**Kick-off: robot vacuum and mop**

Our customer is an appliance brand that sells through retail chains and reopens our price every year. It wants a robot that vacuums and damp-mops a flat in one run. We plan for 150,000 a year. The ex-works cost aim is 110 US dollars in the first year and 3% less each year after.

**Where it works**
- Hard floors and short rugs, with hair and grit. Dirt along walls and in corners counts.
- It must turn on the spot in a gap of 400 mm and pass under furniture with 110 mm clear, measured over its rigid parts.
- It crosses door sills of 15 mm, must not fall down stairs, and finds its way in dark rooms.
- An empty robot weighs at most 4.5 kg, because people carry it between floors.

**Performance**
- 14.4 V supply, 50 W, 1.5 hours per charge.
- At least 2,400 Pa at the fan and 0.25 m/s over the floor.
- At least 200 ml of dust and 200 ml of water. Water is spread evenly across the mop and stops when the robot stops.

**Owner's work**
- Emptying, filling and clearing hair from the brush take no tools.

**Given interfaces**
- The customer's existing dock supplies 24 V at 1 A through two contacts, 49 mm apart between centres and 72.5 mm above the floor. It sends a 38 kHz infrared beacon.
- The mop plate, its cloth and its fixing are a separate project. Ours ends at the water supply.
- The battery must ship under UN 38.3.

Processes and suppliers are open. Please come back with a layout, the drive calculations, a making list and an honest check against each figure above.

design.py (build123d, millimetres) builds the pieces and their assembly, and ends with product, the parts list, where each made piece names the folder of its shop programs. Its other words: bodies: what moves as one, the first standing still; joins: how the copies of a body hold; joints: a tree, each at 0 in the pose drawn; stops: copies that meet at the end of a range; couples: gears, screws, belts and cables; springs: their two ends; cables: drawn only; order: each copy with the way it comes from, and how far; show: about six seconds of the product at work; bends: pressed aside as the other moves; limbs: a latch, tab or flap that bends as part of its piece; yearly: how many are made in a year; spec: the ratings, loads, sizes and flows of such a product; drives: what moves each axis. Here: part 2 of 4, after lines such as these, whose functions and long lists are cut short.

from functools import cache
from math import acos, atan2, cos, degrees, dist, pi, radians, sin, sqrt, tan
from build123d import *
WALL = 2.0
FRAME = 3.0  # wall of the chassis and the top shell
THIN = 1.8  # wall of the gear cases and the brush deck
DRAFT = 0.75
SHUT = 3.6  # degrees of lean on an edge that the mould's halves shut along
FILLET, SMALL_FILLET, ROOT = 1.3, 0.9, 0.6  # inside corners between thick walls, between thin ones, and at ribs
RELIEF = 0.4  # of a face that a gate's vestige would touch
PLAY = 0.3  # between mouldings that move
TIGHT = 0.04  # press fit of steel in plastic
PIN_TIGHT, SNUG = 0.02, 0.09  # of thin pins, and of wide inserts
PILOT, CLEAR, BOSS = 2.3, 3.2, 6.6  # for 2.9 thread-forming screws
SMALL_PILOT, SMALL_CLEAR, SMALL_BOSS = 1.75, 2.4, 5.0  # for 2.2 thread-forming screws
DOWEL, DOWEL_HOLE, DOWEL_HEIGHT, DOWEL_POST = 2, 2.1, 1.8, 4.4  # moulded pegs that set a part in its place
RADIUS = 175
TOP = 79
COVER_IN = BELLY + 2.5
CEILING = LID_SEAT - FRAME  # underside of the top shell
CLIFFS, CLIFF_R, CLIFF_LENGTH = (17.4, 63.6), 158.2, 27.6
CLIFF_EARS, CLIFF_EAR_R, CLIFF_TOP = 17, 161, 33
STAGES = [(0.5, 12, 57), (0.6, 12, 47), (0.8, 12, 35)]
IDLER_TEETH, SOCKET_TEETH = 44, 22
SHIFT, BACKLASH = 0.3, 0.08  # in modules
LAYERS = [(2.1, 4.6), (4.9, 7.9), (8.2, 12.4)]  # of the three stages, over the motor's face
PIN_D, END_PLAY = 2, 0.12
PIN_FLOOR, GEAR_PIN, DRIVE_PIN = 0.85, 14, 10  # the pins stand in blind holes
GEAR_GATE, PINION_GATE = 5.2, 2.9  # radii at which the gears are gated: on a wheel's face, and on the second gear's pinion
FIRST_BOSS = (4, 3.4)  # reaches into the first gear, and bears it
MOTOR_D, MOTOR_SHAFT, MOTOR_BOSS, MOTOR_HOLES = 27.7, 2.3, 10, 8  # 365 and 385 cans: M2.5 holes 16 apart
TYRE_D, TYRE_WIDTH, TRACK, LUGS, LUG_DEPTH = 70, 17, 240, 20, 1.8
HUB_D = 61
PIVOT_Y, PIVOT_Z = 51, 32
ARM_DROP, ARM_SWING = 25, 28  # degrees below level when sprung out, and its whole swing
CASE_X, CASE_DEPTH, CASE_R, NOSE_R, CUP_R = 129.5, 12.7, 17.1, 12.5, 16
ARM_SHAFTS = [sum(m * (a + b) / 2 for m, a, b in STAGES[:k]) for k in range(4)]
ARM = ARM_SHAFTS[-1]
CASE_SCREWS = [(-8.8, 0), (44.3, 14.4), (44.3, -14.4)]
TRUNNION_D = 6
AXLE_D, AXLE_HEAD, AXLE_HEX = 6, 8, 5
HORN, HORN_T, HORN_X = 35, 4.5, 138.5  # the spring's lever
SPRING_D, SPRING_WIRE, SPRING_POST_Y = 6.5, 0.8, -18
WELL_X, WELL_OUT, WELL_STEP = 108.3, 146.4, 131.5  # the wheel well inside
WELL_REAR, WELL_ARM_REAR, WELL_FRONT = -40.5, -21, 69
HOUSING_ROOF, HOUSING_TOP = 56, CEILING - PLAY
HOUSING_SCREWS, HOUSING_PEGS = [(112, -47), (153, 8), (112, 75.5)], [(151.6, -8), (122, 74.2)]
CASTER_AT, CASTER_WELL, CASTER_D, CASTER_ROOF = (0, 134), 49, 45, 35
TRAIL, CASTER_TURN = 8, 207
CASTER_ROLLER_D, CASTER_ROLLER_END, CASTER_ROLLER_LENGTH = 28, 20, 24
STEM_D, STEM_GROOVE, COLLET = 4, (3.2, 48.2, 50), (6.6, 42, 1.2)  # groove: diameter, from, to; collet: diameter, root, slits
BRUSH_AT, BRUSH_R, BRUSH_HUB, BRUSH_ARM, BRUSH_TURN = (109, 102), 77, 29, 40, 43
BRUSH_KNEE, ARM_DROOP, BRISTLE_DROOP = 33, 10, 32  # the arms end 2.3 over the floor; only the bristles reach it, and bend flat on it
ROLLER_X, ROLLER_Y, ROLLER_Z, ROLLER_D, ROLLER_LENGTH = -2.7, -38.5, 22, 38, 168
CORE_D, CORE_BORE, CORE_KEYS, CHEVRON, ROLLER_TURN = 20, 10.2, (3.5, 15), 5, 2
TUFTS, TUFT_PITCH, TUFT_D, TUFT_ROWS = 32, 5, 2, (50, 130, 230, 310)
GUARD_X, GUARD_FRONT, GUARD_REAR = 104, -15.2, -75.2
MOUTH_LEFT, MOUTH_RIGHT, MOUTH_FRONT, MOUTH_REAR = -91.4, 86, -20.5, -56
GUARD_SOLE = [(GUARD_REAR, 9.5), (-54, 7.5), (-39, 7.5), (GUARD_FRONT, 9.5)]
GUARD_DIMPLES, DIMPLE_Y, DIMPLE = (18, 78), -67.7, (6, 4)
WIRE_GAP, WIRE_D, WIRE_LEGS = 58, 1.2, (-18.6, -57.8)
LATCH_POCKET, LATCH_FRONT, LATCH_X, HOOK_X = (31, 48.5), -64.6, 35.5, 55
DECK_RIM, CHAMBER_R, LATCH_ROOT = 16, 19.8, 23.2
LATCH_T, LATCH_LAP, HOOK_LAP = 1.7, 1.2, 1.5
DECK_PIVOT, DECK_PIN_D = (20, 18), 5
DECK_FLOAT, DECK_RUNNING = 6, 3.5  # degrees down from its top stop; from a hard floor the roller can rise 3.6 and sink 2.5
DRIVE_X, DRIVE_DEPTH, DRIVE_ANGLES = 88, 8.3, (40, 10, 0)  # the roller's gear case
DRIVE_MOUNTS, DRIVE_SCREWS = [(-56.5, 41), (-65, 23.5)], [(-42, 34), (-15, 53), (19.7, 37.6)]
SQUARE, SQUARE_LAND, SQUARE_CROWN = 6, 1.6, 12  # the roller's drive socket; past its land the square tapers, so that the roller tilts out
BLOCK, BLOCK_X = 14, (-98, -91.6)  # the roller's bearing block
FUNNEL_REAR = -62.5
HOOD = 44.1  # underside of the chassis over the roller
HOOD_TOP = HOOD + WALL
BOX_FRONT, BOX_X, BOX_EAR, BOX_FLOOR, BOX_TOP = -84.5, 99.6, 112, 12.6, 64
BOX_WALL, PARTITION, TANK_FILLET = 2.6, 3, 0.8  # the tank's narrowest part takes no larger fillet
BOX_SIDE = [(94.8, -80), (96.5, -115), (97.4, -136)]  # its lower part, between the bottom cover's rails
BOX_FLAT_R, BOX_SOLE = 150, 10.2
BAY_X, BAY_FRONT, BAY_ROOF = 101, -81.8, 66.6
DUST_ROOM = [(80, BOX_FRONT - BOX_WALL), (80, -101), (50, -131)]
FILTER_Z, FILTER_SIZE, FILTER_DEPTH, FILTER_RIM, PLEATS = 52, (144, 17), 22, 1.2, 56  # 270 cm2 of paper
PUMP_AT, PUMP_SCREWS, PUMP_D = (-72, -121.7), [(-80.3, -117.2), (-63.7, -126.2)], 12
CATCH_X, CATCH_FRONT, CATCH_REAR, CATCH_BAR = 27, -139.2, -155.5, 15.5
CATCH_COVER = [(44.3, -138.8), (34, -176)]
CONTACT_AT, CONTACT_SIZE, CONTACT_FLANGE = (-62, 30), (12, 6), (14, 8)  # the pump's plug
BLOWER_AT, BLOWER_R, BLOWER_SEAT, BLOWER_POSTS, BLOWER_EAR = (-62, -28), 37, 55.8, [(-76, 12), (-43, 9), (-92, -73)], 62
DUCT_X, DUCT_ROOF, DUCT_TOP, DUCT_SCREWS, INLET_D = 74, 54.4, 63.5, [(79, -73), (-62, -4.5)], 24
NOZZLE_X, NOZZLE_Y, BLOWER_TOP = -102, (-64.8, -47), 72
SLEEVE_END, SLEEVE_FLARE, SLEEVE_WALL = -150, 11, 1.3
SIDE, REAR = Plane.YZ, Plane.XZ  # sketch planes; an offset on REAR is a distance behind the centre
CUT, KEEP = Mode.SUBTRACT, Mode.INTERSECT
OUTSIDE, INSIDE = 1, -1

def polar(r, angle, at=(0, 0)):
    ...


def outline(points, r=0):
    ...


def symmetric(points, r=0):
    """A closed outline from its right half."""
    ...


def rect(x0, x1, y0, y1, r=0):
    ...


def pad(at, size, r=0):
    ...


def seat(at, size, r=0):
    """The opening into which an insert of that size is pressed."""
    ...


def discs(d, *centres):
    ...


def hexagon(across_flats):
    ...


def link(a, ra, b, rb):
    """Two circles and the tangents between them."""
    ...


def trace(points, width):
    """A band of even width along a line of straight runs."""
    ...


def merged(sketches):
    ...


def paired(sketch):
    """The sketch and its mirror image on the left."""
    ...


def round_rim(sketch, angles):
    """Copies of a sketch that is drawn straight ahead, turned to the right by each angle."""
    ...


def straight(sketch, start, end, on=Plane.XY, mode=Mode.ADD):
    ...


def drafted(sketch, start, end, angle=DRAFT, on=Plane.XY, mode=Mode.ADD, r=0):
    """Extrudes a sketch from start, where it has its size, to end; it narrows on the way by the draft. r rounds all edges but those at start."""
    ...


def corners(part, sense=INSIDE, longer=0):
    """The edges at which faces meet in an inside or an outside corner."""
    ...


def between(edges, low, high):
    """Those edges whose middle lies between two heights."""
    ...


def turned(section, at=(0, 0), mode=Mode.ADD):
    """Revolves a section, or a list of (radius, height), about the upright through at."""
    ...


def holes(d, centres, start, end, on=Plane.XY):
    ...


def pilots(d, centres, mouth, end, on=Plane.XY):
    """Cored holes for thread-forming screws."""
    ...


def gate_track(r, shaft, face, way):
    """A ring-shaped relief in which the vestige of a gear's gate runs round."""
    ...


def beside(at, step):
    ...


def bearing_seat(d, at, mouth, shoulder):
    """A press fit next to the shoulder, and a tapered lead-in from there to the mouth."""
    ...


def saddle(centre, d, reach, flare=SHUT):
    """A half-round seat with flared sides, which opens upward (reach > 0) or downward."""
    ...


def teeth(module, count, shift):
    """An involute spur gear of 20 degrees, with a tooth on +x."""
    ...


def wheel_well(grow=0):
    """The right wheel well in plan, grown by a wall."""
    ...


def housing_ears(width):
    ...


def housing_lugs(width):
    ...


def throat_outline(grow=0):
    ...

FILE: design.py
# ---------------------------------------------------------------- wheel modules
# An arm's pieces have their origin on the pivot, x toward the axle and z outward from the motor's face.

HORN_ANGLE = 90 + ARM_DROP - ARM_SWING / 2
HORN_LEAN = ARM_SWING / 2
SPRING_Z = PIVOT_Z + HORN * cos(radians(HORN_LEAN))
SPRING_Y = PIVOT_Y - HORN * sin(radians(HORN_LEAN))
PEG_D, HORN_HEAD = 3.2, HORN_X - CASE_X - 0.7  # the hook lies at the root of the peg
SPRING_ENDS = (SPRING_Y + (PEG_D + SPRING_WIRE) / 2, SPRING_POST_Y - 2.3)  # its hooks lie round the horn's peg and the housing's finger
SPRING_LENGTH = SPRING_ENDS[0] - SPRING_ENDS[1]
SWITCH_AT = (141, 37.7)  # the wheel-drop switch
SWITCH_PEG, SWITCH_SCREW = [(SWITCH_AT[0] + d, SWITCH_AT[1] - 1.7) for d in (-3.25, 3.25)]
MOTOR_SCREWS, MOTOR_SEAT = [(0, MOTOR_HOLES), (0, -MOTOR_HOLES)], 5.6  # and the flat under their heads
PINION_WIDTH, PINION_Z, PINION_BORE, PINION_LEAD = 2.9, 1.9, MOTOR_SHAFT - 0.02, 0.2
WHEEL_Z = TRACK / 2 - CASE_X  # the tyre's middle, along the axle


def arm_outline(inset=0):
    nose, first, _, axle = [(x, 0) for x in ARM_SHAFTS]
    return link(nose, NOSE_R - inset, first, CASE_R - inset) + link(first, CASE_R - inset, axle, CASE_R - inset)


@cache
def gear_room(inside, motor, depth):
    """Hollows a gear case. Its floor is rounded into the wall, and stays flat under the heads of the motor's screws."""
    with BuildPart() as room:
        drafted(inside, THIN, depth, -DRAFT)
        fillet(room.edges().group_by(Axis.Z)[0], SMALL_FILLET)
        drafted(inside & pad(motor, (MOTOR_SEAT, 3 * NOSE_R)), THIN, THIN + 1, -DRAFT)
    add(room.part, mode=CUT)


def make_left_gear_case():
    first, second, axle = [(x, 0) for x in ARM_SHAFTS[1:]]
    with BuildPart() as case:
        drafted(discs(2 * CUP_R), 0, THIN)
        drafted(arm_outline() + trace([(0, 0), polar(HORN - 7, HORN_ANGLE)], HORN_T), 0, CASE_DEPTH)
        drafted(link(polar(HORN - 12, HORN_ANGLE), HORN_T / 2 - 0.3, polar(HORN, HORN_ANGLE), HORN_T / 2 - 0.1), 0, HORN_HEAD)
        drafted(discs(PEG_D, polar(HORN, HORN_ANGLE)), HORN_HEAD, CASE_DEPTH)
        gear_room(arm_outline(1.9) - discs(4.4, *CASE_SCREWS), (0, 0), CASE_DEPTH)
        drafted(discs(2 * CUP_R), 0, -25.5)  # the motor's cup is the inner journal
        drafted(discs(MOTOR_D + 0.75, (0, 0)), -25.5, 0, mode=CUT, r=SMALL_FILLET)
        drafted(discs(17.4, axle), 0, -10)  # holds two 686 bearings
        fillet(between(corners(case.part, longer=25), -0.1, 0.1), SMALL_FILLET)
        bearing_seat(13, axle, -10, -5)
        bearing_seat(13, axle, THIN, -4)
        drafted(discs(11.4, axle), -5, -4, 5, mode=CUT)
        drafted(discs(FIRST_BOSS[0], first), THIN, FIRST_BOSS[1])
        gate_track(GEAR_GATE, first, THIN, -1)
        drafted(discs(4.4, second), THIN, LAYERS[1][0] - END_PLAY)
        holes(PIN_D - PIN_TIGHT, [first, second], PIN_FLOOR, CASE_DEPTH)
        holes(MOTOR_BOSS + 0.1, [(0, 0)], 0, THIN)
        holes(2.7, MOTOR_SCREWS, 0, THIN)
        pilots(SMALL_PILOT, CASE_SCREWS, CASE_DEPTH, 3.5)
    return case.part


def make_right_gear_case():
    with BuildPart() as case:
        add(make_left_gear_case())
        mirror(about=Plane.XZ, mode=Mode.REPLACE)
    return case.part


def make_gear_lid():
    first, second, axle = [(x, 0) for x in ARM_SHAFTS[1:]]
    top = CASE_DEPTH + THIN
    with BuildPart() as lid:
        straight(arm_outline(0.15), CASE_DEPTH, top)
        chamfer(lid.edges().group_by(Axis.Z)[-1], 0.6)
        straight(discs(TRUNNION_D), top, WELL_OUT + 2.6 - CASE_X)
        straight(discs(TRUNNION_D + 2.4), top, WELL_OUT - 0.15 - CASE_X)
        drafted(discs(4.4, first), CASE_DEPTH, LAYERS[1][1] + 0.1 + END_PLAY)  # holds the first gear on its pin
        straight((arm_outline(1.9) - arm_outline(3.1)) & rect(-4.5, 30, -20, 20), CASE_DEPTH, CASE_DEPTH - 1.2)  # lip
        drafted(discs(2.6), CASE_DEPTH, top + 3.5, mode=CUT)
        drafted(discs(4.4, first, second), top, GEAR_PIN + 2 * PIN_FLOOR + 0.1)
        holes(PIN_D + 0.04, [first, second], 0, GEAR_PIN + PIN_FLOOR + 0.1)
        holes(SMALL_CLEAR, CASE_SCREWS, CASE_DEPTH, top)
        gate_track(PINION_GATE, second, CASE_DEPTH, 1)
        gate_track(GEAR_GATE, axle, CASE_DEPTH, 1)
    return lid.part


def make_pinion():
    module, count, _ = STAGES[0]
    with BuildPart() as pinion:
        extrude(teeth(module, count, SHIFT), PINION_WIDTH)
        holes(PINION_BORE, [(0, 0)], 0, PINION_WIDTH)
        turned([(0, 0), (PINION_BORE / 2 + PINION_LEAD, 0), (0, PINION_BORE / 2 + PINION_LEAD)], mode=CUT)
    return pinion.part


def double_gear(stage):
    """The wheel of one stage, with the pinion of the next. Bore and teeth run in a plastic-safe synthetic grease with PTFE, NLGI 2."""
    (module, _, count), (next_module, next_count, _) = STAGES[stage:stage + 2]
    with BuildPart() as gear:
        straight(teeth(module, count, -SHIFT), *LAYERS[stage])
        straight(teeth(next_module, next_count, SHIFT), LAYERS[stage][1], LAYERS[stage + 1][1] + 0.1)
        holes(PIN_D + 0.1, [(0, 0)], 0, CASE_DEPTH)
        if stage == 0:
            drafted(discs(FIRST_BOSS[0] + 0.4), LAYERS[0][0], FIRST_BOSS[1] + END_PLAY, mode=CUT)
    return gear.part


def make_first_gear():
    return double_gear(0)


def make_second_gear():
    return double_gear(1)


AXLE_SEAT = LAYERS[2][0] + 1.7  # under the axle's head


def make_output_gear():
    module, _, count = STAGES[2]
    low, high = LAYERS[2]
    with BuildPart() as gear:
        straight(teeth(module, count, -SHIFT), low, high)
        drafted(discs(8.2), low, 1, 0.55)
        drafted(discs(21.6) - discs(13), high, low + 2.2, 3, mode=CUT)
        straight(hexagon(AXLE_HEAD), AXLE_SEAT, high, mode=CUT)
        drafted(discs(AXLE_D + 0.04), AXLE_SEAT, 0, -0.55, mode=CUT)
    return gear.part


AXLE_TOP, AXLE_SHOULDER, AXLE_END, AXLE_THREAD = 12.3, -10.1, -14.5, 7.5


def make_axle():
    with BuildPart() as axle:
        straight(hexagon(AXLE_HEAD), AXLE_SEAT, AXLE_TOP)
        straight(discs(AXLE_D), AXLE_SHOULDER, AXLE_SEAT)
        straight(hexagon(AXLE_HEX), AXLE_END, AXLE_SHOULDER)
        turned([(0, AXLE_END), (1.5, AXLE_END), (1.5, AXLE_END + AXLE_THREAD), (1.25, AXLE_END + AXLE_THREAD), (1.25, AXLE_END + AXLE_THREAD + 2), (0, AXLE_END + AXLE_THREAD + 2.75)], mode=CUT)  # M3
    return axle.part


HUB_WEB, CAP_BORE = -5.2, 57.2
CAP_HOOK_R, CAP_HOOK_T, CAP_HOOK_WIDTH, CAP_BARB, CAP_LEDGE = 24, 1.2, 8, 0.65, 1.5


@cache
def make_wheel_hub():
    r, half = HUB_D / 2, TYRE_WIDTH / 2
    with BuildPart() as hub:
        turned([(0, HUB_WEB), (CAP_BORE / 2, HUB_WEB), (CAP_BORE / 2, -half), (r - 0.1, -half), (r, -1.5), (r + 0.7, -1.5), (r + 0.8, 0), (r + 0.7, 1.5), (r, 1.5), (r - 0.1, half),
                (r - 1.9, half), (r - 2.1, HUB_WEB + WALL), (5.6, HUB_WEB + WALL), (5.5, -1.2), (4, -1.2), (4, -0.5), (0, -0.5)])
        fillet(between(corners(hub.part), HUB_WEB + 1, HUB_WEB + 3).sort_by(SortBy.RADIUS)[-1], WALL / 2)
        drafted(round_rim(rect(-0.7, 0.7, 10.5, r - 1.5), range(0, 360, 60)), HUB_WEB + 1, 3)  # ribs
        straight(round_rim(rect(-2, 2, r + 0.15, r + 2), range(0, 360, 45)), -2, 2, mode=CUT)  # the tyre keys into these gaps
        drafted(paired(pad((CAP_HOOK_R + 0.7, 0), (2.2, CAP_HOOK_WIDTH))), HUB_WEB + 1, CAP_LEDGE)  # ledges and windows for the cap's hooks
        drafted(paired(rect(CAP_HOOK_R - 2.2, CAP_HOOK_R + 0.05, -CAP_HOOK_WIDTH / 2 - 0.4, CAP_HOOK_WIDTH / 2 + 0.4)), HUB_WEB, CAP_LEDGE + 1, -DRAFT, mode=CUT)
        straight(hexagon(AXLE_HEX), HUB_WEB, 0, mode=CUT)
    return hub.part


def make_tyre():
    r, half, pitch = TYRE_D / 2, TYRE_WIDTH / 2, 360 / LUGS
    with BuildPart() as tyre:
        for side in (1, -1):  # two rows of lugs, half a pitch apart
            with BuildSketch(mode=Mode.PRIVATE) as row:
                Circle(r)
                with PolarLocations(r, LUGS, pitch / 4 * side):
                    Trapezoid(6.6, 2 * LUG_DEPTH, 72, rotation=90, mode=CUT)
            drafted(row.sketch, 0, side * half)
        holes(HUB_D - 1, [(0, 0)], -half, half)
        add(make_wheel_hub(), mode=CUT)
    return tyre.part


def under_barb(side):
    with BuildPart() as room:
        straight(pad((side * (CAP_HOOK_R + 4), 0), (8, CAP_HOOK_WIDTH + 2)), -TYRE_WIDTH / 2, CAP_LEDGE + 0.2)
    return room.part


def make_hub_cap(sides=True):
    face, r, tip = -TYRE_WIDTH / 2, CAP_HOOK_R, CAP_LEDGE + 2.4
    hook = [(r - CAP_HOOK_T - 0.1, face), (r + CAP_BARB + 0.1, face), (r + CAP_BARB, CAP_LEDGE + 0.6), (r - 0.2, tip), (r - CAP_HOOK_T + 0.05, tip)]
    with BuildPart() as cap:
        straight(discs(HUB_D), face, face - 1.6)
        fillet(cap.edges().sort_by(Axis.Z)[0], 1)
        straight(discs(CAP_BORE - 0.3) - discs(CAP_BORE - 2.9) - pad((0, 0), (HUB_D, CAP_HOOK_WIDTH + 5)), face, face + 2.8)
        with BuildPart():  # two snap hooks
            straight(paired(outline(hook)), -CAP_HOOK_WIDTH, CAP_HOOK_WIDTH, REAR)
            drafted(pad((0, 0), (HUB_D, CAP_HOOK_WIDTH)), face, tip, mode=KEEP)
        if sides:
            add([under_barb(1), under_barb(-1)], mode=CUT)
    return cap.part


def horn_reach(z):
    """How far the horn's face comes from the pivot along y, at height z and at either end of its swing."""
    return (z - PIVOT_Z) * tan(radians(HORN_LEAN)) + HORN_T / 2 / cos(radians(HORN_LEAN))


@cache
def make_right_wheel_housing():
    finger = [(1.75, HOUSING_ROOF), (8, HOUSING_ROOF), (6.5, SPRING_Z + 1.3), (-2.5, SPRING_Z + 1.3), (-2.55, SPRING_Z - 1.3), (1.6, SPRING_Z - 1.3)]
    with BuildPart() as housing:
        for grow, down, mode, sense in ((FRAME, 0, Mode.ADD, INSIDE), (0, WALL, CUT, OUTSIDE)):
            with BuildPart(mode=mode) as body:
                drafted(rect(WELL_X - grow, WELL_STEP + grow, WELL_REAR - grow, 40), PIVOT_Z, HOUSING_TOP - down)
                straight(outline([(-50, PIVOT_Z), (-50, 49.5 - 1.4 * down), (-24, 75 - 1.4 * down), (17, 75 - 1.4 * down), (50, 42 - 1.4 * down), (50, PIVOT_Z)]), 100, 140, SIDE, KEEP)
                drafted(wheel_well(grow) - outline([(130, 79 + 1.4 * grow), (160, 49 + 1.4 * grow), (160, 90)]), PIVOT_Z, HOUSING_ROOF - down)  # its corner clears the cliff sensor
                fillet(between(corners(body.part, sense), PIVOT_Z + 1, TOP), FILLET)
        straight(housing_ears(BOSS + 0.4) + housing_lugs(DOWEL_POST + 0.6) - wheel_well(1), PIVOT_Z, PIVOT_Z + WALL)
        with BuildPart():  # the spring's finger, over a window for the mould
            straight(outline([(HORN_X + x, z) for x, z in finger]), -SPRING_POST_Y - 3, -SPRING_POST_Y + 3, REAR)
            drafted(pad((HORN_X, SPRING_POST_Y), (20, 4.2)), HOUSING_ROOF, CEILING, SHUT, mode=KEEP)
        drafted(rect(HORN_X + 3.8, HORN_X + 5.8, SPRING_POST_Y, SPRING_POST_Y + 10), HOUSING_ROOF, SPRING_Z - 1.5)
        drafted(rect(HORN_X - 3.5, HORN_X + 1.75, SPRING_POST_Y - 2.6, SPRING_POST_Y + 2.6), HOUSING_ROOF, HOUSING_ROOF - WALL - 1, -DRAFT, mode=CUT)
        drafted(pad(SWITCH_AT, (13, 7.5)), HOUSING_ROOF, HOUSING_ROOF + 2, -SHUT, mode=CUT)  # the switch lies flat
        straight(discs(1.9, SWITCH_PEG), HOUSING_ROOF, HOUSING_ROOF + 3)
        drafted(discs(4.2, SWITCH_SCREW), HOUSING_ROOF - 1, HOUSING_ROOF - 5)
        pilots(1.5, [SWITCH_SCREW], HOUSING_ROOF, HOUSING_ROOF - 6)
        axle_y, axle_z = polar(ARM, 180 + ARM_DROP - ARM_SWING, (PIVOT_Y, PIVOT_Z))
        drafted(rect(WELL_STEP + 0.1, WELL_OUT + 0.5, axle_y - 1.5, axle_y + 1.5), HOUSING_ROOF - 1, axle_z + CASE_R)  # the robot's weight rests here, over the axle
        reach = horn_reach(HOUSING_ROOF)  # the slot's rear end stops the sprung-out arm
        straight(rect(CASE_X - 0.6, CASE_X + CASE_DEPTH + 0.6, PIVOT_Y - reach, PIVOT_Y + reach + 0.8), HOUSING_ROOF - WALL - 1, HOUSING_ROOF, mode=CUT)
        straight(saddle((PIVOT_Y, PIVOT_Z), 2 * CUP_R - PLAY, -5), 103, 110, SIDE, CUT)
        straight(saddle((PIVOT_Y, PIVOT_Z), TRUNNION_D + PLAY, -5), 145, 151, SIDE, CUT)
        drafted(round_rim(rect(-21.5, 21.5, CLIFF_R - 1.2, 180), CLIFFS[1:]) + rect(138.5, 160, 56, 80), PIVOT_Z, CLIFF_TOP + 5, SHUT, mode=CUT)  # open for the cliff sensor, with square ends
        holes(CLEAR, HOUSING_SCREWS, PIVOT_Z, PIVOT_Z + WALL)
        holes(DOWEL_HOLE, HOUSING_PEGS, PIVOT_Z, PIVOT_Z + WALL)
    return housing.part


def make_left_wheel_housing():
    with BuildPart() as housing:
        add(make_right_wheel_housing())
        mirror(about=Plane.YZ, mode=Mode.REPLACE)
    return housing.part


def coil(outer, wire, length):
    with BuildPart() as spring:
        straight(discs(outer) - discs(outer - 2 * wire), 0, length)
    return spring.part


def make_suspension_spring():
    return coil(SPRING_D, SPRING_WIRE, SPRING_LENGTH)


# ---------------------------------------------------------------- caster
# Its origin is on the floor under the swivel; the roller trails toward +x.

CASTER_AXLE_Z, CASTER_AXLE_D, CASTER_CROWN = CASTER_ROLLER_D / 2, 3, 31
CASTER_LINES = (-10.5, -3.5, 3.5, 10.5)
STEM_SEAT, STEM_HEAD = CASTER_CROWN - WALL, (6, 1.2)


def dome(inset):
    r = CASTER_D / 2 - inset
    with BuildSketch() as section:
        with BuildLine():
            Polyline((r - 0.2, 19), (r, CASTER_CROWN), (0, CASTER_CROWN), (0, 5 + inset), (7, 5 + inset))
            RadiusArc((7, 5 + inset), (r - 0.2, 19), -16 + inset)
        make_face()
    return section.sketch


def roller_pocket(grow):
    half = CASTER_ROLLER_LENGTH / 2 + 0.7 + grow
    with BuildSketch() as sketch:
        with BuildLine():
            end = TRAIL - CASTER_ROLLER_END / 2 - 0.8 - grow
            Polyline((end, half), (30, half), (30, -half), (end, -half))
            ThreePointArc((end, -half), (TRAIL - CASTER_AXLE_Z - 1.2 - grow, 0), (end, half))
        make_face()
    return sketch.sketch


def caster_axle_hole():
    with BuildPart() as hole:
        straight(discs(CASTER_AXLE_D - TIGHT, (TRAIL, CASTER_AXLE_Z)), -19, 25, REAR)
    return hole.part


def make_caster_body(sides=True):
    with BuildPart() as body:
        turned(dome(0))
        with BuildPart(mode=CUT):  # fine grooves down its leading side
            turned(dome(0))
            turned(dome(0.3), mode=CUT)
            drafted(merged(rect(-20, -8.5, y - 0.5, y + 0.5) for y in CASTER_LINES), 4, 18, 1, mode=KEEP)
        with BuildPart(mode=CUT):
            turned(dome(THIN))
            with BuildPart(mode=CUT) as house:
                drafted(roller_pocket(THIN) + rect(TRAIL - 3.2, TRAIL + 3.2, -25, 25), 4, CASTER_CROWN)
                fillet(corners(house.part), SMALL_FILLET)
        drafted(discs(9), CASTER_CROWN - 1, CASTER_ROOF)
        drafted(roller_pocket(0), 4, STEM_SEAT, mode=CUT, r=SMALL_FILLET)
        drafted(rect(TRAIL - 1.3, TRAIL + 1.3, -17, 17), 4, CASTER_AXLE_Z, mode=CUT)  # the axle shows in these slots
        drafted(rect(TRAIL - 1.6, TRAIL + 1.6, 14.5, 19) + rect(TRAIL - 1.6, TRAIL + 1.6, -19, -14.5), CASTER_CROWN, CASTER_AXLE_Z + 4, mode=CUT)
        holes(STEM_D + 0.15, [(0, 0)], STEM_SEAT, CASTER_ROOF)
        if sides:
            add(caster_axle_hole(), mode=CUT)
    return body.part


@cache
def make_caster_hub():
    half = CASTER_ROLLER_LENGTH / 2
    top = [(CASTER_AXLE_D / 2 + 0.08, 0), (CASTER_AXLE_D / 2 + 0.2, half + 0.3), (3.3, half + 0.3), (3.45, 1), (6.6, 1), (6.75, half), (8.2, half), (8.35, 2), (9, 2), (9.1, 0)]
    with BuildPart() as hub:
        turned(top + [(r, -z) for r, z in reversed(top[1:-1])])
    return hub.part


def make_caster_tread():
    half = CASTER_ROLLER_LENGTH / 2
    with BuildPart() as tread:
        with BuildSketch(mode=Mode.PRIVATE) as section:
            with BuildLine():
                Polyline((CASTER_ROLLER_END / 2, half), (7.5, half), (7.5, -half), (CASTER_ROLLER_END / 2, -half))
                ThreePointArc((CASTER_ROLLER_END / 2, -half), (CASTER_ROLLER_D / 2, 0), (CASTER_ROLLER_END / 2, half))
            make_face()
        turned(section.sketch)
        add(make_caster_hub(), mode=CUT)
    return tread.part


STEM_FOOT, STEM_END, STEM_TIP = STEM_SEAT - 0.2, STEM_GROOVE[2] + 2.5, (0.5, 0.8)


def make_caster_stem():
    """The caster swivels on it, and a pull of about 30 N draws both out of the chassis for cleaning."""
    r, head, (groove, low, high) = STEM_D / 2, STEM_FOOT - STEM_HEAD[1], STEM_GROOVE
    with BuildPart() as stem:
        turned([(0, head), (STEM_HEAD[0] / 2, head), (STEM_HEAD[0] / 2, STEM_FOOT), (r, STEM_FOOT), (r, low), (groove / 2, low), (groove / 2, high),
                (r, high), (r, STEM_END - STEM_TIP[1]), (r - STEM_TIP[0], STEM_END), (0, STEM_END)])
    return stem.part


# ---------------------------------------------------------------- side brush
# Its origin is on the floor under its shaft.

BRUSH_SEAT, BRUSH_HEX, BRUSH_TOP = 10.5, 6, 19
BRUSH_GROOVE, BRUSH_BEAD = (5.4, 16.6, 17.4), 5.6  # groove in the shaft: diameter, from, to; bead in the brush: across its flats


def droop(r, above=0):
    """A point in the side view of an arm, so far above its middle."""
    return (r, 13 - (min(r, BRUSH_KNEE) - 10) * tan(radians(ARM_DROOP)) - max(r - BRUSH_KNEE, 0) * tan(radians(BRISTLE_DROOP)) + above)


@cache
def make_bristle_bundle():
    fan = [(BRUSH_KNEE + 0.5, 1.6), (BRUSH_ARM + 0.5, 1.6), (BRUSH_R - 0.8, 3.8), (BRUSH_R - 0.3, 2.2), (BRUSH_R - 16, 1.4), (BRUSH_R - 0.2, 1.8), (BRUSH_R, 0.2)]
    with BuildPart() as bundle:
        straight(outline([*fan, (BRUSH_R - 20, 0), *[(x, -y) for x, y in reversed(fan)]]), -25, 20)
        straight(outline([droop(BRUSH_KNEE, -1), droop(BRUSH_R + 1, -1), droop(BRUSH_R + 1, 1), droop(BRUSH_KNEE, 1)]), -6, 6, REAR, KEEP)
    return bundle.part


def bristle_bundles():
    return [Rot(0, 0, turn) * make_bristle_bundle() for turn in (0, 120, 240)]


def make_side_brush(arms=True):
    r = BRUSH_HUB / 2
    with BuildPart(mode=Mode.PRIVATE) as arm:
        drafted(rect(7, BRUSH_ARM, -2.8, 2.8), BRUSH_TOP, -5)
        straight(outline([*[droop(at, -2.2) for at in (6, BRUSH_KNEE, BRUSH_ARM + 1)], *[droop(at, 2.2) for at in (BRUSH_ARM + 1, BRUSH_KNEE, r + 0.5)], (r + 0.3, BRUSH_TOP), (6, BRUSH_TOP)]), -6, 6, REAR, KEEP)
    with BuildPart() as brush:
        with BuildSketch(mode=Mode.PRIVATE) as section:
            with BuildLine():
                Polyline((r - 0.1, 16), (r, BRUSH_TOP), (0, BRUSH_TOP), (0, 6), (5, 6))
                RadiusArc((5, 6), (r - 0.1, 16), -16)
            make_face()
        turned(section.sketch)
        if arms:
            with PolarLocations(0, 3):
                add(arm.part)
        turned([(5.6, BRUSH_TOP), (5.7, 9.5), (9, 11), (r - 2.2, 16), (r - 2.1, BRUSH_TOP)], mode=CUT)
        drafted(hexagon(BRUSH_HEX), BRUSH_SEAT, BRUSH_TOP, -0.55, mode=CUT)
        middle = sum(BRUSH_GROOVE[1:]) / 2
        for end in (middle - 0.6, middle + 0.6):  # the two flanks of the bead that snaps into the shaft's groove
            drafted(hexagon(BRUSH_HEX + 2) - hexagon(BRUSH_BEAD), middle, end, 30)
        holes(6.6, [(0, 0)], 5, BRUSH_SEAT - WALL)
        holes(1.5, [(0, 0)], 5, BRUSH_SEAT)  # lets the air out as the brush goes on
        if arms:
            add(bristle_bundles(), mode=CUT)
    return brush.part


# ---------------------------------------------------------------- brush deck

ROLLER_AXIS = (ROLLER_Y, ROLLER_Z)
SHELF = DECK_RIM + WALL  # top of the deck's flange
CHAMBER_ENDS = (MOUTH_LEFT, MOUTH_RIGHT)


def deck_window():
    with BuildPart() as window:
        straight(throat_outline(), -FUNNEL_REAR - 3, -FUNNEL_REAR + 2, REAR)
    return window.part


def deck_screw_holes():
    with BuildPart() as pins:
        drafted(discs(SMALL_PILOT, *DRIVE_MOUNTS), DRIVE_X, DRIVE_X - 9, 0.55, SIDE)
    return pins.part


def make_brush_deck(sides=True):
    left, right = CHAMBER_ENDS
    inner, outer = LATCH_POCKET
    arm = rect(-GUARD_X + PLAY, -GUARD_X + PLAY + FRAME, -45, DECK_PIVOT[0] + 4)
    with BuildPart() as deck:
        drafted(rect(-GUARD_X + PLAY, DRIVE_X, GUARD_REAR + 0.2, -11.5) + arm, SHELF, DECK_RIM)
        drafted(rect(-27, 27, -80, FUNNEL_REAR - 0.5), SHELF, DECK_RIM - 1, -DRAFT, mode=CUT)  # room for the throat's folds
        drafted(arm & rect(-GUARD_X, 0, GUARD_REAR, -13), SHELF, SHELF + 8)
        fillet(corners(deck.part, longer=25), SMALL_FILLET)
        drafted(arm, SHELF, SHELF + 8)
        straight(discs(DECK_PIN_D, DECK_PIVOT), -108, -GUARD_X + 1, SIDE)
        straight(rect(-105.1, -GUARD_X + 1, DECK_PIVOT[0] - 3.5, DECK_PIVOT[0] + 3.5), SHELF, SHELF + 2.9)  # takes the end play
        with BuildPart():
            straight(saddle(ROLLER_AXIS, 2 * (CHAMBER_R + THIN), -10), -100, 100, SIDE)
            drafted(rect(left - THIN, DRIVE_X, -70, 0), SHELF, HOOD, mode=KEEP)
        fillet(corners(deck.part, longer=40), SMALL_FILLET)
        drafted(rect(-38, 38, FUNNEL_REAR, ROLLER_Y), SHELF, HOOD - 0.9)
        drafted(pad((0, FUNNEL_REAR + 6), (40, 2)), HOOD - 1.5, HOOD)  # meets the chassis
        drafted(rect(BLOCK_X[0] - 2, left, ROLLER_Y - BLOCK / 2 - 2, ROLLER_Y + BLOCK / 2 + 2), SHELF, ROLLER_Z + BLOCK / 2 + 2)
        fillet([edge for edge in corners(deck.part) if BLOCK_X[0] < (edge @ 0.5).X < left], ROOT)
        for y, z in DRIVE_MOUNTS:
            drafted(rect(DRIVE_X - 11, DRIVE_X, y - 2.5, y + 2.5), SHELF, z + 2.5)
        drafted(paired(rect(LATCH_X + 1.4, outer - PLAY, GUARD_REAR + 0.4, LATCH_FRONT - PLAY)), DECK_RIM + 1, 11)  # catches for the guard's latches
        stop = COVER_IN + (DECK_PIVOT[0] - GUARD_FRONT - 1.2) * sin(radians(DECK_FLOAT))
        straight(paired(rect(70, 80, GUARD_FRONT + 1.2, -12)), DECK_RIM, stop)  # land on the bottom cover
        with BuildPart(mode=CUT) as chamber:
            straight(saddle(ROLLER_AXIS, 2 * CHAMBER_R, -10), -100, 100, SIDE)
            drafted(rect(left, right, -70, 0), DECK_RIM, HOOD, mode=KEEP)
            fillet(between(corners(chamber.part, OUTSIDE), DECK_RIM + 1, TOP), SMALL_FILLET)
        drafted(rect(-38 + THIN, 38 - THIN, FUNNEL_REAR + THIN, ROLLER_Y), DECK_RIM, HOOD - 0.9 - THIN, mode=CUT, r=SMALL_FILLET)
        gate_way = pad((BLOCK_X[0] - PLAY, ROLLER_Y), (2 * RELIEF, 3))  # for the vestige on the block's end
        drafted(rect(BLOCK_X[0] - PLAY, left + 2, ROLLER_Y - BLOCK / 2 - PLAY, ROLLER_Y + BLOCK / 2 + PLAY) + gate_way, DECK_RIM, ROLLER_Z + BLOCK / 2 + 0.1, mode=CUT)
        straight(saddle(ROLLER_AXIS, 9, -8), right - 2, DRIVE_X + 1, SIDE, CUT)
        drafted(paired(rect(HOOK_X - 6.5, HOOK_X + 6.5, -19, GUARD_FRONT + PLAY)), DECK_RIM, SHELF + 3, mode=CUT)
        drafted(paired(rect(inner - 2.2, outer - 1.8, -80, LATCH_FRONT - 1.8)), SHELF, 13, mode=CUT)
        if sides:
            add([deck_window(), deck_screw_holes()], mode=CUT)
    return deck.part


# The roller's gearing has its origin on the roller's axis, x ahead, y up and z to the right from the motor's face.
IDLER_AT = polar(STAGES[1][0] * (SOCKET_TEETH + IDLER_TEETH) / 2, DRIVE_ANGLES[0])
FIRST_AT = polar(STAGES[1][0] * (STAGES[1][1] + IDLER_TEETH) / 2, DRIVE_ANGLES[1], IDLER_AT)
MOTOR_AT = polar(ARM_SHAFTS[1], DRIVE_ANGLES[2], FIRST_AT)
SOCKET_D = 11


def on_drive(*points):
    return [(y - ROLLER_Y, z - ROLLER_Z) for y, z in points]


def drive_outline(inset=0):
    return (link((0, 0), 10 - inset, IDLER_AT, 16.1 - inset) + link(IDLER_AT, 16.1 - inset, FIRST_AT, CASE_R - inset)
            + link(FIRST_AT, CASE_R - inset, MOTOR_AT, NOSE_R - inset))

def make_roller_gear_case():
    mounts, screws, motor_screws = on_drive(*DRIVE_MOUNTS), on_drive(*DRIVE_SCREWS), [beside(MOTOR_AT, step) for step in MOTOR_SCREWS]
    with BuildPart() as case:
        drafted(link(mounts[0], 3.2, (0, 3), 7) + link(mounts[1], 3.2, (0, 3), 5) + trace(mounts, 5), 0, THIN)
        drafted(drive_outline() + discs(5.6, *screws[:2]), 0, DRIVE_DEPTH)
        gear_room(drive_outline(1.9) - discs(4.4, *screws), MOTOR_AT, DRIVE_DEPTH)
        drafted(discs(3.8, IDLER_AT) + discs(SOCKET_D + 3), THIN, LAYERS[1][0] - END_PLAY)
        drafted(discs(FIRST_BOSS[0], FIRST_AT), THIN, FIRST_BOSS[1])
        gate_track(GEAR_GATE, FIRST_AT, THIN, -1)
        drafted(discs(SOCKET_D + 0.3), DRIVE_DEPTH, 0, 0.55, mode=CUT)
        holes(PIN_D - PIN_TIGHT, [IDLER_AT, FIRST_AT], PIN_FLOOR, DRIVE_DEPTH)
        holes(MOTOR_BOSS + 0.1, [MOTOR_AT], 0, THIN)
        holes(2.7, motor_screws, 0, THIN)
        holes(SMALL_CLEAR, mounts, 0, THIN)
        pilots(SMALL_PILOT, screws, DRIVE_DEPTH, 1.5)
    return case.part


def make_roller_gear_lid():
    screws, (pivot,) = on_drive(*DRIVE_SCREWS), on_drive(DECK_PIVOT)
    top = DRIVE_DEPTH + THIN
    with BuildPart() as lid:
        straight(drive_outline(0.1) + discs(5.4, *screws[:2]) + link(MOTOR_AT, NOSE_R - 1, pivot, 4.2), DRIVE_DEPTH, top)
        drafted(discs(4.4, FIRST_AT), DRIVE_DEPTH, LAYERS[1][1] + 0.1 + END_PLAY)
        drafted(discs(12.6), top, DRIVE_DEPTH + 5.6)  # holds a 684 bearing
        bearing_seat(9, (0, 0), DRIVE_DEPTH, DRIVE_DEPTH + 4)
        drafted(discs(7), DRIVE_DEPTH + 4, DRIVE_DEPTH + 4.4, 5, mode=CUT)
        drafted(discs(7.6, pivot), top, 105.1 - DRIVE_X)
        straight(discs(DECK_PIN_D, pivot), top, 108 - DRIVE_X)
        drafted(discs(3.4, pivot), DRIVE_DEPTH, 104 - DRIVE_X, mode=CUT)
        drafted(discs(4.4, IDLER_AT, FIRST_AT), top, DRIVE_PIN + 2 * PIN_FLOOR + 0.1)
        holes(PIN_D + 0.04, [IDLER_AT, FIRST_AT], 0, DRIVE_PIN + PIN_FLOOR + 0.1)
        holes(SMALL_CLEAR, screws, DRIVE_DEPTH, top)
        gate_track(GEAR_GATE, IDLER_AT, DRIVE_DEPTH, 1)
    return lid.part


def make_idler():
    """Bore and teeth run in the same grease as the double gears."""
    with BuildPart() as idler:
        straight(teeth(STAGES[1][0], IDLER_TEETH, -SHIFT), *LAYERS[1])
        holes(PIN_D + 0.1, [(0, 0)], *LAYERS[1])
    return idler.part


def make_socket_gear():
    low, high = LAYERS[1]
    with BuildPart() as gear:
        straight(teeth(STAGES[1][0], SOCKET_TEETH, SHIFT), low, high)
        drafted(discs(SOCKET_D), low, 0, 0.55)
        straight(discs(5.4), high, DRIVE_DEPTH)
        straight(discs(4 + TIGHT), high, DRIVE_DEPTH + 4)
        drafted(pad((0, 0), (SQUARE + 0.1, SQUARE + 0.1), 0.5), 0, low, 0.55, mode=CUT)
    return gear.part


# The roller lies along x, about its middle.
RIB_TOP, BLADE_FOOT, BLADE_T, TUFT_FOOT, NOTCH = 12.2, 9.2, 1.6, 6, 12.5  # heights over its axis; a tuft stands two diameters deep
TUFT_SPOTS = [(x := (k - (TUFTS - 1) / 2) * TUFT_PITCH, 9 * abs(x) / ROLLER_LENGTH - 2.25) for k in range(TUFTS)]


def chevron(width, short=0):
    end = ROLLER_LENGTH / 2 - short
    line = [(-end, CHEVRON / 2), (0, -CHEVRON / 2), (end, CHEVRON / 2)]
    return outline([(x, y - width / 2) for x, y in line] + [(x, y + width / 2) for x, y in reversed(line)])


def wire_notches():
    return paired(rect(WIRE_GAP / 2 - 1.4, WIRE_GAP / 2 + 1.4, -8, 8))


def keyed_bore(grow=0):
    """Round under the tufts, with a keyway under each blade."""
    return discs(CORE_BORE + grow) + pad((0, 0), (CORE_KEYS[0] + grow, CORE_KEYS[1] + grow))


def core_bore(side):
    with BuildPart() as bore:
        drafted(keyed_bore(), side * ROLLER_LENGTH / 2, side * 1.5, 0.55, SIDE)
    return bore.part


def make_roller_core(sides=True, drilled=True):
    with BuildPart(mode=Mode.PRIVATE) as tuft_holes:
        for at in TUFT_SPOTS:
            turned([(0, TUFT_FOOT - 0.3 * TUFT_D), (TUFT_D / 2, TUFT_FOOT), (TUFT_D / 2, 11), (0, 11)], at)
    with BuildPart() as core:
        for flip in (Plane.XY, Plane.XY.rotated((180, 0, 0))):
            with BuildPart():
                straight(discs(CORE_D), -90, 90, SIDE)
                drafted(rect(-ROLLER_LENGTH / 2, ROLLER_LENGTH / 2, -20, 20), 0, 20, 0.55, flip, KEEP)
            drafted(chevron(4.6, 1), 7, RIB_TOP, on=flip)
            drafted(chevron(BLADE_T, 2.5), RIB_TOP, BLADE_FOOT, on=flip, mode=CUT)
        if sides:
            add([core_bore(1), core_bore(-1)], mode=CUT)
        if drilled:
            add([Rot(row, 0, 0) * hole for row in TUFT_ROWS for hole in tuft_holes.solids()], mode=CUT)
    return core.part


def make_roller_blade():
    with BuildPart() as blade:
        drafted(chevron(BLADE_T + 0.1, 2.6), BLADE_FOOT, ROLLER_D / 2 - 0.3)
        drafted(wire_notches(), ROLLER_D / 2, NOTCH + 0.3, mode=CUT)
    return blade.part


def make_bristle_row():
    root, flare, tip = TUFT_D / 2 + 0.04, TUFT_PITCH / 2 + 0.2, ROLLER_D / 2 - 0.4
    with BuildPart() as row:
        for at in TUFT_SPOTS:
            turned([(0, TUFT_FOOT), (root, TUFT_FOOT), (root, CORE_D / 2 + 0.1), (flare, NOTCH - 0.8), (flare, tip - 1), (flare - 1, tip), (0, tip)], at)
        straight(wire_notches(), NOTCH, ROLLER_D, mode=CUT)
    return row.part


ROLLER_FLANGE, ROLLER_PLUG = 27, 8


def roller_end():
    """A flange on z = 0, and below it the plug that fills the core's bore."""
    drafted(discs(ROLLER_FLANGE), 0, WALL)
    drafted(keyed_bore(0.06), 0, -ROLLER_PLUG, 0.55)


def make_roller_drive_end():
    socket, square = DRIVE_X - ROLLER_X - ROLLER_LENGTH / 2, pad((0, 0), (SQUARE - 0.2, SQUARE - 0.2), 1)
    with BuildPart() as end:
        roller_end()
        drafted(discs(7.6), WALL, socket - 0.5)
        straight(square, socket - 0.5, socket + SQUARE_LAND)
        drafted(square, socket + SQUARE_LAND, socket + 4.4, SQUARE_CROWN)
        drafted(discs(7), -ROLLER_PLUG, 0, mode=CUT)
        drafted(discs(2.8), 0, socket + 3, mode=CUT)
    return end.part


def make_roller_idle_end():
    with BuildPart() as end:
        roller_end()
        straight(discs(5.6), WALL, ROLLER_X - ROLLER_LENGTH / 2 - BLOCK_X[1])
        drafted(discs(7), -ROLLER_PLUG, -3.2, mode=CUT)
        holes(4 - TIGHT, [(0, 0)], -ROLLER_PLUG, 6)
    return end.part


def make_bearing_block():
    with BuildPart() as block:
        drafted(pad((0, 0), (BLOCK, BLOCK), 2.5), 0, BLOCK_X[1] - BLOCK_X[0])
        bearing_seat(9, (0, 0), 0, 4)  # 684 bearing
        holes(7, [(0, 0)], 0, 4.8)
    return block.part


def under_sole(rise, r=0):
    """The side view of all that lies under the guard's sole, raised by rise."""
    (y0, z0), *_, (y1, z1) = GUARD_SOLE
    return outline([(y0 - 1, 0), (y0 - 1, z0 + rise + 0.1), *[(y, z + rise) for y, z in GUARD_SOLE[1:-1]], (y1 + 1, z1 + rise + 0.1), (y1 + 1, 0)], r)


WIRE_POINTS = [(ROLLER_X + side * WIRE_GAP / 2, y) for side in (1, -1) for y in WIRE_LEGS]
WIRE_PATH, WIRE_BEND_R = [(WIRE_LEGS[0], 9.9), (WIRE_LEGS[0], 16), (-31, 7.7), (-47, 7.7), (WIRE_LEGS[1], 15.6), (WIRE_LEGS[1], 9.3)], 1.5


def make_brush_guard():
    inner, outer = LATCH_POCKET
    left, right = CHAMBER_ENDS
    pockets = lambda grow: paired(rect(inner - grow, outer + grow, -80, LATCH_FRONT + grow))
    face, barb, root = LATCH_X + LATCH_T / 2, LATCH_X + 1.4 + LATCH_LAP, LATCH_ROOT + 0.1
    latch = [(inner - LATCH_T, DECK_RIM), (inner - LATCH_T + 0.1, 24), (inner - 0.6, root + LATCH_T), (face - 1.2, root + LATCH_T), (face - 0.2, 24), (face, 17.2), (barb, 13.9), (barb, 13.3),
             (face, 13.05), (face - 0.1, 9), (face - LATCH_T + 0.1, 9), (face - LATCH_T - 0.1, root), (inner + 0.1, root), (inner, DECK_RIM)]
    hook = [(0, 0), (0.05, WALL + 0.1), (PLAY + HOOK_LAP, WALL + 0.1), (PLAY + HOOK_LAP, WALL + 1.3), (0.2, WALL + 2.2), (-1.4, WALL + 2.2), (-1.6, 0)]
    with BuildPart() as guard:
        drafted(rect(-GUARD_X, GUARD_X, GUARD_REAR, GUARD_FRONT) - pockets(0), DECK_RIM, 4)
        straight(under_sole(0), -110, 110, SIDE, CUT)
        for x0, x1 in ((-110, left - 0.6), (right + 0.6, 110)):  # the ends stand back a little
            straight(under_sole(0.4), x0, x1, SIDE, CUT)
        with BuildPart(mode=CUT) as inside:  # less the ribs that seal the chamber
            drafted(rect(-GUARD_X + THIN, GUARD_X - THIN, GUARD_REAR + THIN, GUARD_FRONT - THIN) - pockets(THIN), DECK_RIM, 4)
            straight(under_sole(WALL, 2.5), -110, 110, SIDE, CUT)
            seal = rect(left - THIN, right + THIN, ROLLER_Y - CHAMBER_R - THIN - 0.2, -10) - rect(left - 0.2, right + 0.2, ROLLER_Y - CHAMBER_R - 0.2, 0)
            drafted(seal - rect(-100, 0, ROLLER_Y - BLOCK / 2 - 0.5, ROLLER_Y + BLOCK / 2 + 0.5), 4, DECK_RIM, 0.55, mode=CUT)
            fillet(between(corners(inside.part, OUTSIDE), 0, 12), SMALL_FILLET)
            drafted(rect(BLOCK_X[0], left - 0.2, ROLLER_Y - 1.2, ROLLER_Y + 1.2), 4, ROLLER_Z - BLOCK / 2 - 0.1, mode=CUT)  # bears the bearing block
        straight(rect(left, right, MOUTH_REAR, MOUTH_FRONT), 4, DECK_RIM, mode=CUT)
        straight(discs(ROLLER_D + 0.8, ROLLER_AXIS) & rect(-24, -19, 5, 14), left + 0.5, right - 0.5, SIDE, CUT)
        with BuildPart(mode=CUT):  # four shallow dimples in the rear band
            drafted(paired(merged(pad((x, DIMPLE_Y), DIMPLE) for x in GUARD_DIMPLES)), 4, DECK_RIM)
            straight(under_sole(0.4), -110, 110, SIDE, KEEP)
        for x, y in WIRE_POINTS:  # sockets for the wires
            foot = WIRE_PATH[0 if y > ROLLER_Y else -1][1]
            drafted(pad((x, y + (0.4 if y > ROLLER_Y else -0.4)), (3.6, 3.6)), foot, foot + 2.6)
            holes(WIRE_D + 0.1, [(x, y)], foot, DECK_RIM)
        with BuildPart():  # the two spring latches
            straight(paired(outline(latch)), -LATCH_FRONT, -GUARD_REAR, REAR)
            drafted(rect(-50, 50, GUARD_REAR + 0.9, LATCH_FRONT - 2.1), 7, 26, SHUT, mode=KEEP)
        for side in (1, -1):  # the hooks at the front go in first, and the guard swings shut about them
            straight(outline([(GUARD_FRONT + y, DECK_RIM + z) for y, z in hook]), side * (HOOK_X - 6), side * (HOOK_X + 6), SIDE)
    return guard.part


def make_guard_wire():
    with BuildPart() as wire:
        with BuildLine(SIDE) as path:
            FilletPolyline(*WIRE_PATH, radius=WIRE_BEND_R)
        with BuildSketch(Plane((0, *WIRE_PATH[0]))):
            Circle(WIRE_D / 2)
        sweep(path=path.line)
    return wire.part


LIP_SECTION, LIP_ENDS = [(MOUTH_REAR, 10.1), (MOUTH_REAR, 7.8), (-53.4, 4.8), (-52, 4.8), (-55.1, 10.1)], (MOUTH_LEFT + 1.5, MOUTH_RIGHT - 1.5)


def make_guard_lip():
    with BuildPart() as lip:
        straight(outline(LIP_SECTION), *LIP_ENDS, SIDE)
    return lip.part


THROAT_FLANGE, THROAT_FACE, THROAT_WALL, THROAT_SEAL = 82.1, 82.7, 0.55, (5.6, 3)
THROAT_FOLD, FOLDS, FOLD_PITCH, FOLD_FLANK, THROAT_LIP = 4.4, 4, 3.6, 0.6, 1.4


def throat_body(rows):
    """A body along the throat through rows of (distance behind the centre, growth of its outline)."""
    with BuildPart() as body:
        for (start, a), (end, b) in zip(rows, rows[1:]):
            if a == b:
                straight(throat_outline(a), start, end, REAR)
            elif start != end:
                loft([REAR.offset(start) * throat_outline(a), REAR.offset(end) * throat_outline(b)], ruled=True)
    return body.part


def throat_folds(inset):
    """The rows of the bellows' outside, or of its inside, from the deck to the bulkhead."""
    root, crest, rows = 0.1 - inset, THROAT_FOLD - 0.2 - inset, []
    for k in range(FOLDS):
        start, end = -FUNNEL_REAR + 2 + k * FOLD_PITCH + inset, -FUNNEL_REAR + 1.3 + (k + 1) * FOLD_PITCH - inset
        rows += [(start, root), (start + FOLD_FLANK, crest), (end - FOLD_FLANK, crest), (end, root)]
    return rows


def throat_outside():
    wall, cuff = (-FUNNEL_REAR - THIN - 0.3, -FUNNEL_REAR + 0.1), -BAY_FRONT - 3.2
    lips = [(wall[0] - 1, 0.1), (wall[0] - 0.5, THROAT_LIP), (wall[0], THROAT_LIP), (wall[0], 0.1), (wall[1], 0.1), (wall[1], THROAT_LIP), (wall[1] + 0.8, THROAT_LIP), (wall[1] + 0.8, 0.1)]
    return throat_body([*lips, *throat_folds(0), (cuff, 0.1), (cuff + FOLD_FLANK, THROAT_FOLD + 0.1), (THROAT_FLANGE, THROAT_FOLD + 0.1), (THROAT_FLANGE, THROAT_SEAL[0]), (THROAT_FACE, THROAT_SEAL[0])])


def throat_inside():
    bore, cuff = 0.1 - THROAT_WALL, -BAY_FRONT - 3.2 + THROAT_WALL
    return throat_body([(-FUNNEL_REAR - THIN - 1.3, bore), *throat_folds(THROAT_WALL), (cuff, bore), (cuff + FOLD_FLANK, THROAT_SEAL[1]), (THROAT_FACE, THROAT_SEAL[1])])


def make_throat():
    """A bellows of soft silicone. Its cuff sits in the bulkhead, two lips grip the deck's wall, and four folds let the deck float."""
    with BuildPart() as throat:
        add(throat_outside())
        add(throat_inside(), mode=CUT)
    return throat.part


# ---------------------------------------------------------------- air duct

GASKET_T, THROAT_GASKET_T, DIE_R = 3.2, 3, 3  # the latched box squeezes each gasket
PLENUM = [(-85, -8.5), (-85, -58), (-71, -72), (2, -72), (2, -53), (-42, -8.5)]  # wider all along than the blower's inlet
COLLECTOR = [(-DUCT_X, -86), (DUCT_X, -86), (DUCT_X, -52), (-22, -52), (-38, -66), (-DUCT_X, -66)]  # behind the filter


def make_duct():
    base = HOOD_TOP
    with BuildPart() as duct:
        for inset, mode, r in ((0, Mode.ADD, 0), (THIN, CUT, SMALL_FILLET)):
            with BuildPart(mode=mode) as body:
                for points, top in ((COLLECTOR, DUCT_TOP), (PLENUM, DUCT_ROOF)):
                    with BuildSketch(mode=Mode.PRIVATE) as plan:
                        add(outline(points, 3))
                        offset(amount=-inset)
                    drafted(plan.sketch, base, top - inset, r=r)
                if not r:
                    fillet(between(corners(body.part), DUCT_ROOF - 0.1, TOP), SMALL_FILLET)
        straight(trace([DUCT_SCREWS[0], (DUCT_X - 1, DUCT_SCREWS[0][1])], BOSS) - rect(0, DUCT_X - 1, -90, -60)
                 + (trace([DUCT_SCREWS[1], BLOWER_AT], BOSS) - rect(-90, 0, -40, PLENUM[0][1] - 1)), base, base + WALL)
        drafted(rect(-90, 90, -100, BAY_FRONT + 2.4), base, TOP, mode=CUT)  # open toward the filter
        heel = (DUCT_X, BAY_FRONT + 2.4)
        drafted(paired(outline([polar(-3, 70, heel), beside(heel, (2, -3)), polar(1.5, 70, heel)])), base, TOP, -SHUT, mode=CUT)  # the mould parts along these bevels
        holes(INLET_D, [BLOWER_AT], DUCT_ROOF - 3, DUCT_ROOF)
        holes(CLEAR, DUCT_SCREWS, base, base + WALL)
    return duct.part


def make_exhaust_sleeve():
    """Leads the blower's air to the vents, and damps its noise."""
    (rear, front), cuff = NOZZLE_Y, NOZZLE_X + 6
    with BuildPart() as sleeve:
        for grow, mode in ((SLEEVE_WALL, Mode.ADD), (-0.25, CUT)):
            with BuildSketch(SIDE.offset(cuff)):
                add(rect(rear - grow, front + grow, BLOWER_SEAT - grow, BLOWER_TOP + grow))
            extrude(amount=NOZZLE_X - cuff, mode=mode)
            with BuildSketch(SIDE.offset(NOZZLE_X)):
                add(rect(rear - grow, front + grow, BLOWER_SEAT - grow, BLOWER_TOP + grow))
            with BuildSketch(SIDE.offset(SLEEVE_END)):
                add(rect(rear - SLEEVE_FLARE - grow, front + 1 + grow, BLOWER_SEAT - 3.5 - grow, BLOWER_TOP + 0.48 + grow))
            loft(mode=mode)
    return sleeve.part


FILTER_GASKET, FILTER_GASKET_HOLE, BLOWER_GASKET, PAD_T, BATTERY_PAD = (146, 19), (141, 14), 36, 2, (60, 24)


def make_throat_gasket():
    with BuildPart() as gasket:
        straight(throat_outline(THROAT_SEAL[0]) - throat_outline(THROAT_SEAL[1]), 0, THROAT_GASKET_T)
    return gasket.part


def make_filter_gasket():
    with BuildPart() as gasket:
        straight(pad((0, 0), FILTER_GASKET, DIE_R) - pad((0, 0), FILTER_GASKET_HOLE, DIE_R), 0, GASKET_T)
    return gasket.part


def make_blower_gasket():
    with BuildPart() as gasket:
        straight(discs(BLOWER_GASKET) - discs(INLET_D), 0, PAD_T)
    return gasket.part


def make_battery_pad():
    with BuildPart() as foam:
        straight(pad((0, 0), BATTERY_PAD, DIE_R), 0, PAD_T)
    return foam.part


# ---------------------------------------------------------------- dust and water box

BOX_LID = BOX_TOP + WALL
BOX_INSIDE = BOX_FLOOR + BOX_WALL
PUMP_TOP = 46
PUMP_BARBS = [polar(2.6, -35 + a, PUMP_AT) for a in (90, -90)]


def box_plan(inset=0):
    return rect(-BOX_X + inset, BOX_X - inset, -180, BOX_FRONT - inset) & discs(2 * (RADIUS - inset))


def box_ears():
    """The rear wall runs on past the bay, up to the top shell's skirt."""
    return (discs(2 * RADIUS) - discs(2 * (RADIUS - 2.6))) & rect(-BOX_EAR, BOX_EAR, -180, -100)


def box_flanks():
    return paired(outline([*BOX_SIDE, (BOX_SIDE[-1][0], -150), (120, -150), (120, BOX_SIDE[0][1])]))


def box_ramp(rise):
    return [(BOX_FLAT_R - rise, 5), (BOX_FLAT_R - rise + 0.2, 15.5 + rise), (180, 20 + rise), (180, 5)]


def catch_trapezium(inset=0):
    (x0, y0), (x1, y1) = CATCH_COVER
    return symmetric([(x0 - inset, y0), (x1 - inset, y1)])


def dust_room(grow, front):
    """The dust room in plan, grown at its sides and back."""
    (x0, _), (_, y0), (x1, y1) = DUST_ROOM
    mitre = grow * tan(radians(22.5))
    return symmetric([(x0 + grow, front), (x0 + grow, y0 - mitre), (x1 + mitre, y1 - grow)])


def box_ports():
    with BuildPart() as ports:
        straight(throat_outline(-1.2) + seat((0, FILTER_Z), FILTER_SIZE, 2) + seat(CONTACT_AT, CONTACT_SIZE, 1), -BOX_FRONT + BOX_WALL + 1.5, -BOX_FRONT - 2, REAR)
        straight(pad((0, FILTER_Z), (FILTER_SIZE[0] + 2.8, FILTER_SIZE[1] + 2.8), 3.4), -BOX_FRONT + FILTER_RIM, -BOX_FRONT - 2, REAR)  # shoulder for the filter's rim
    return ports.part


def catch_room(grow):
    return rect(-CATCH_X - 0.4 - grow, CATCH_X + 0.4 + grow, -180, CATCH_FRONT + 0.4 + grow)


def tank(grow):
    return box_plan(BOX_WALL - grow) - catch_room(BOX_WALL - grow) - dust_room(PARTITION - grow, -80)
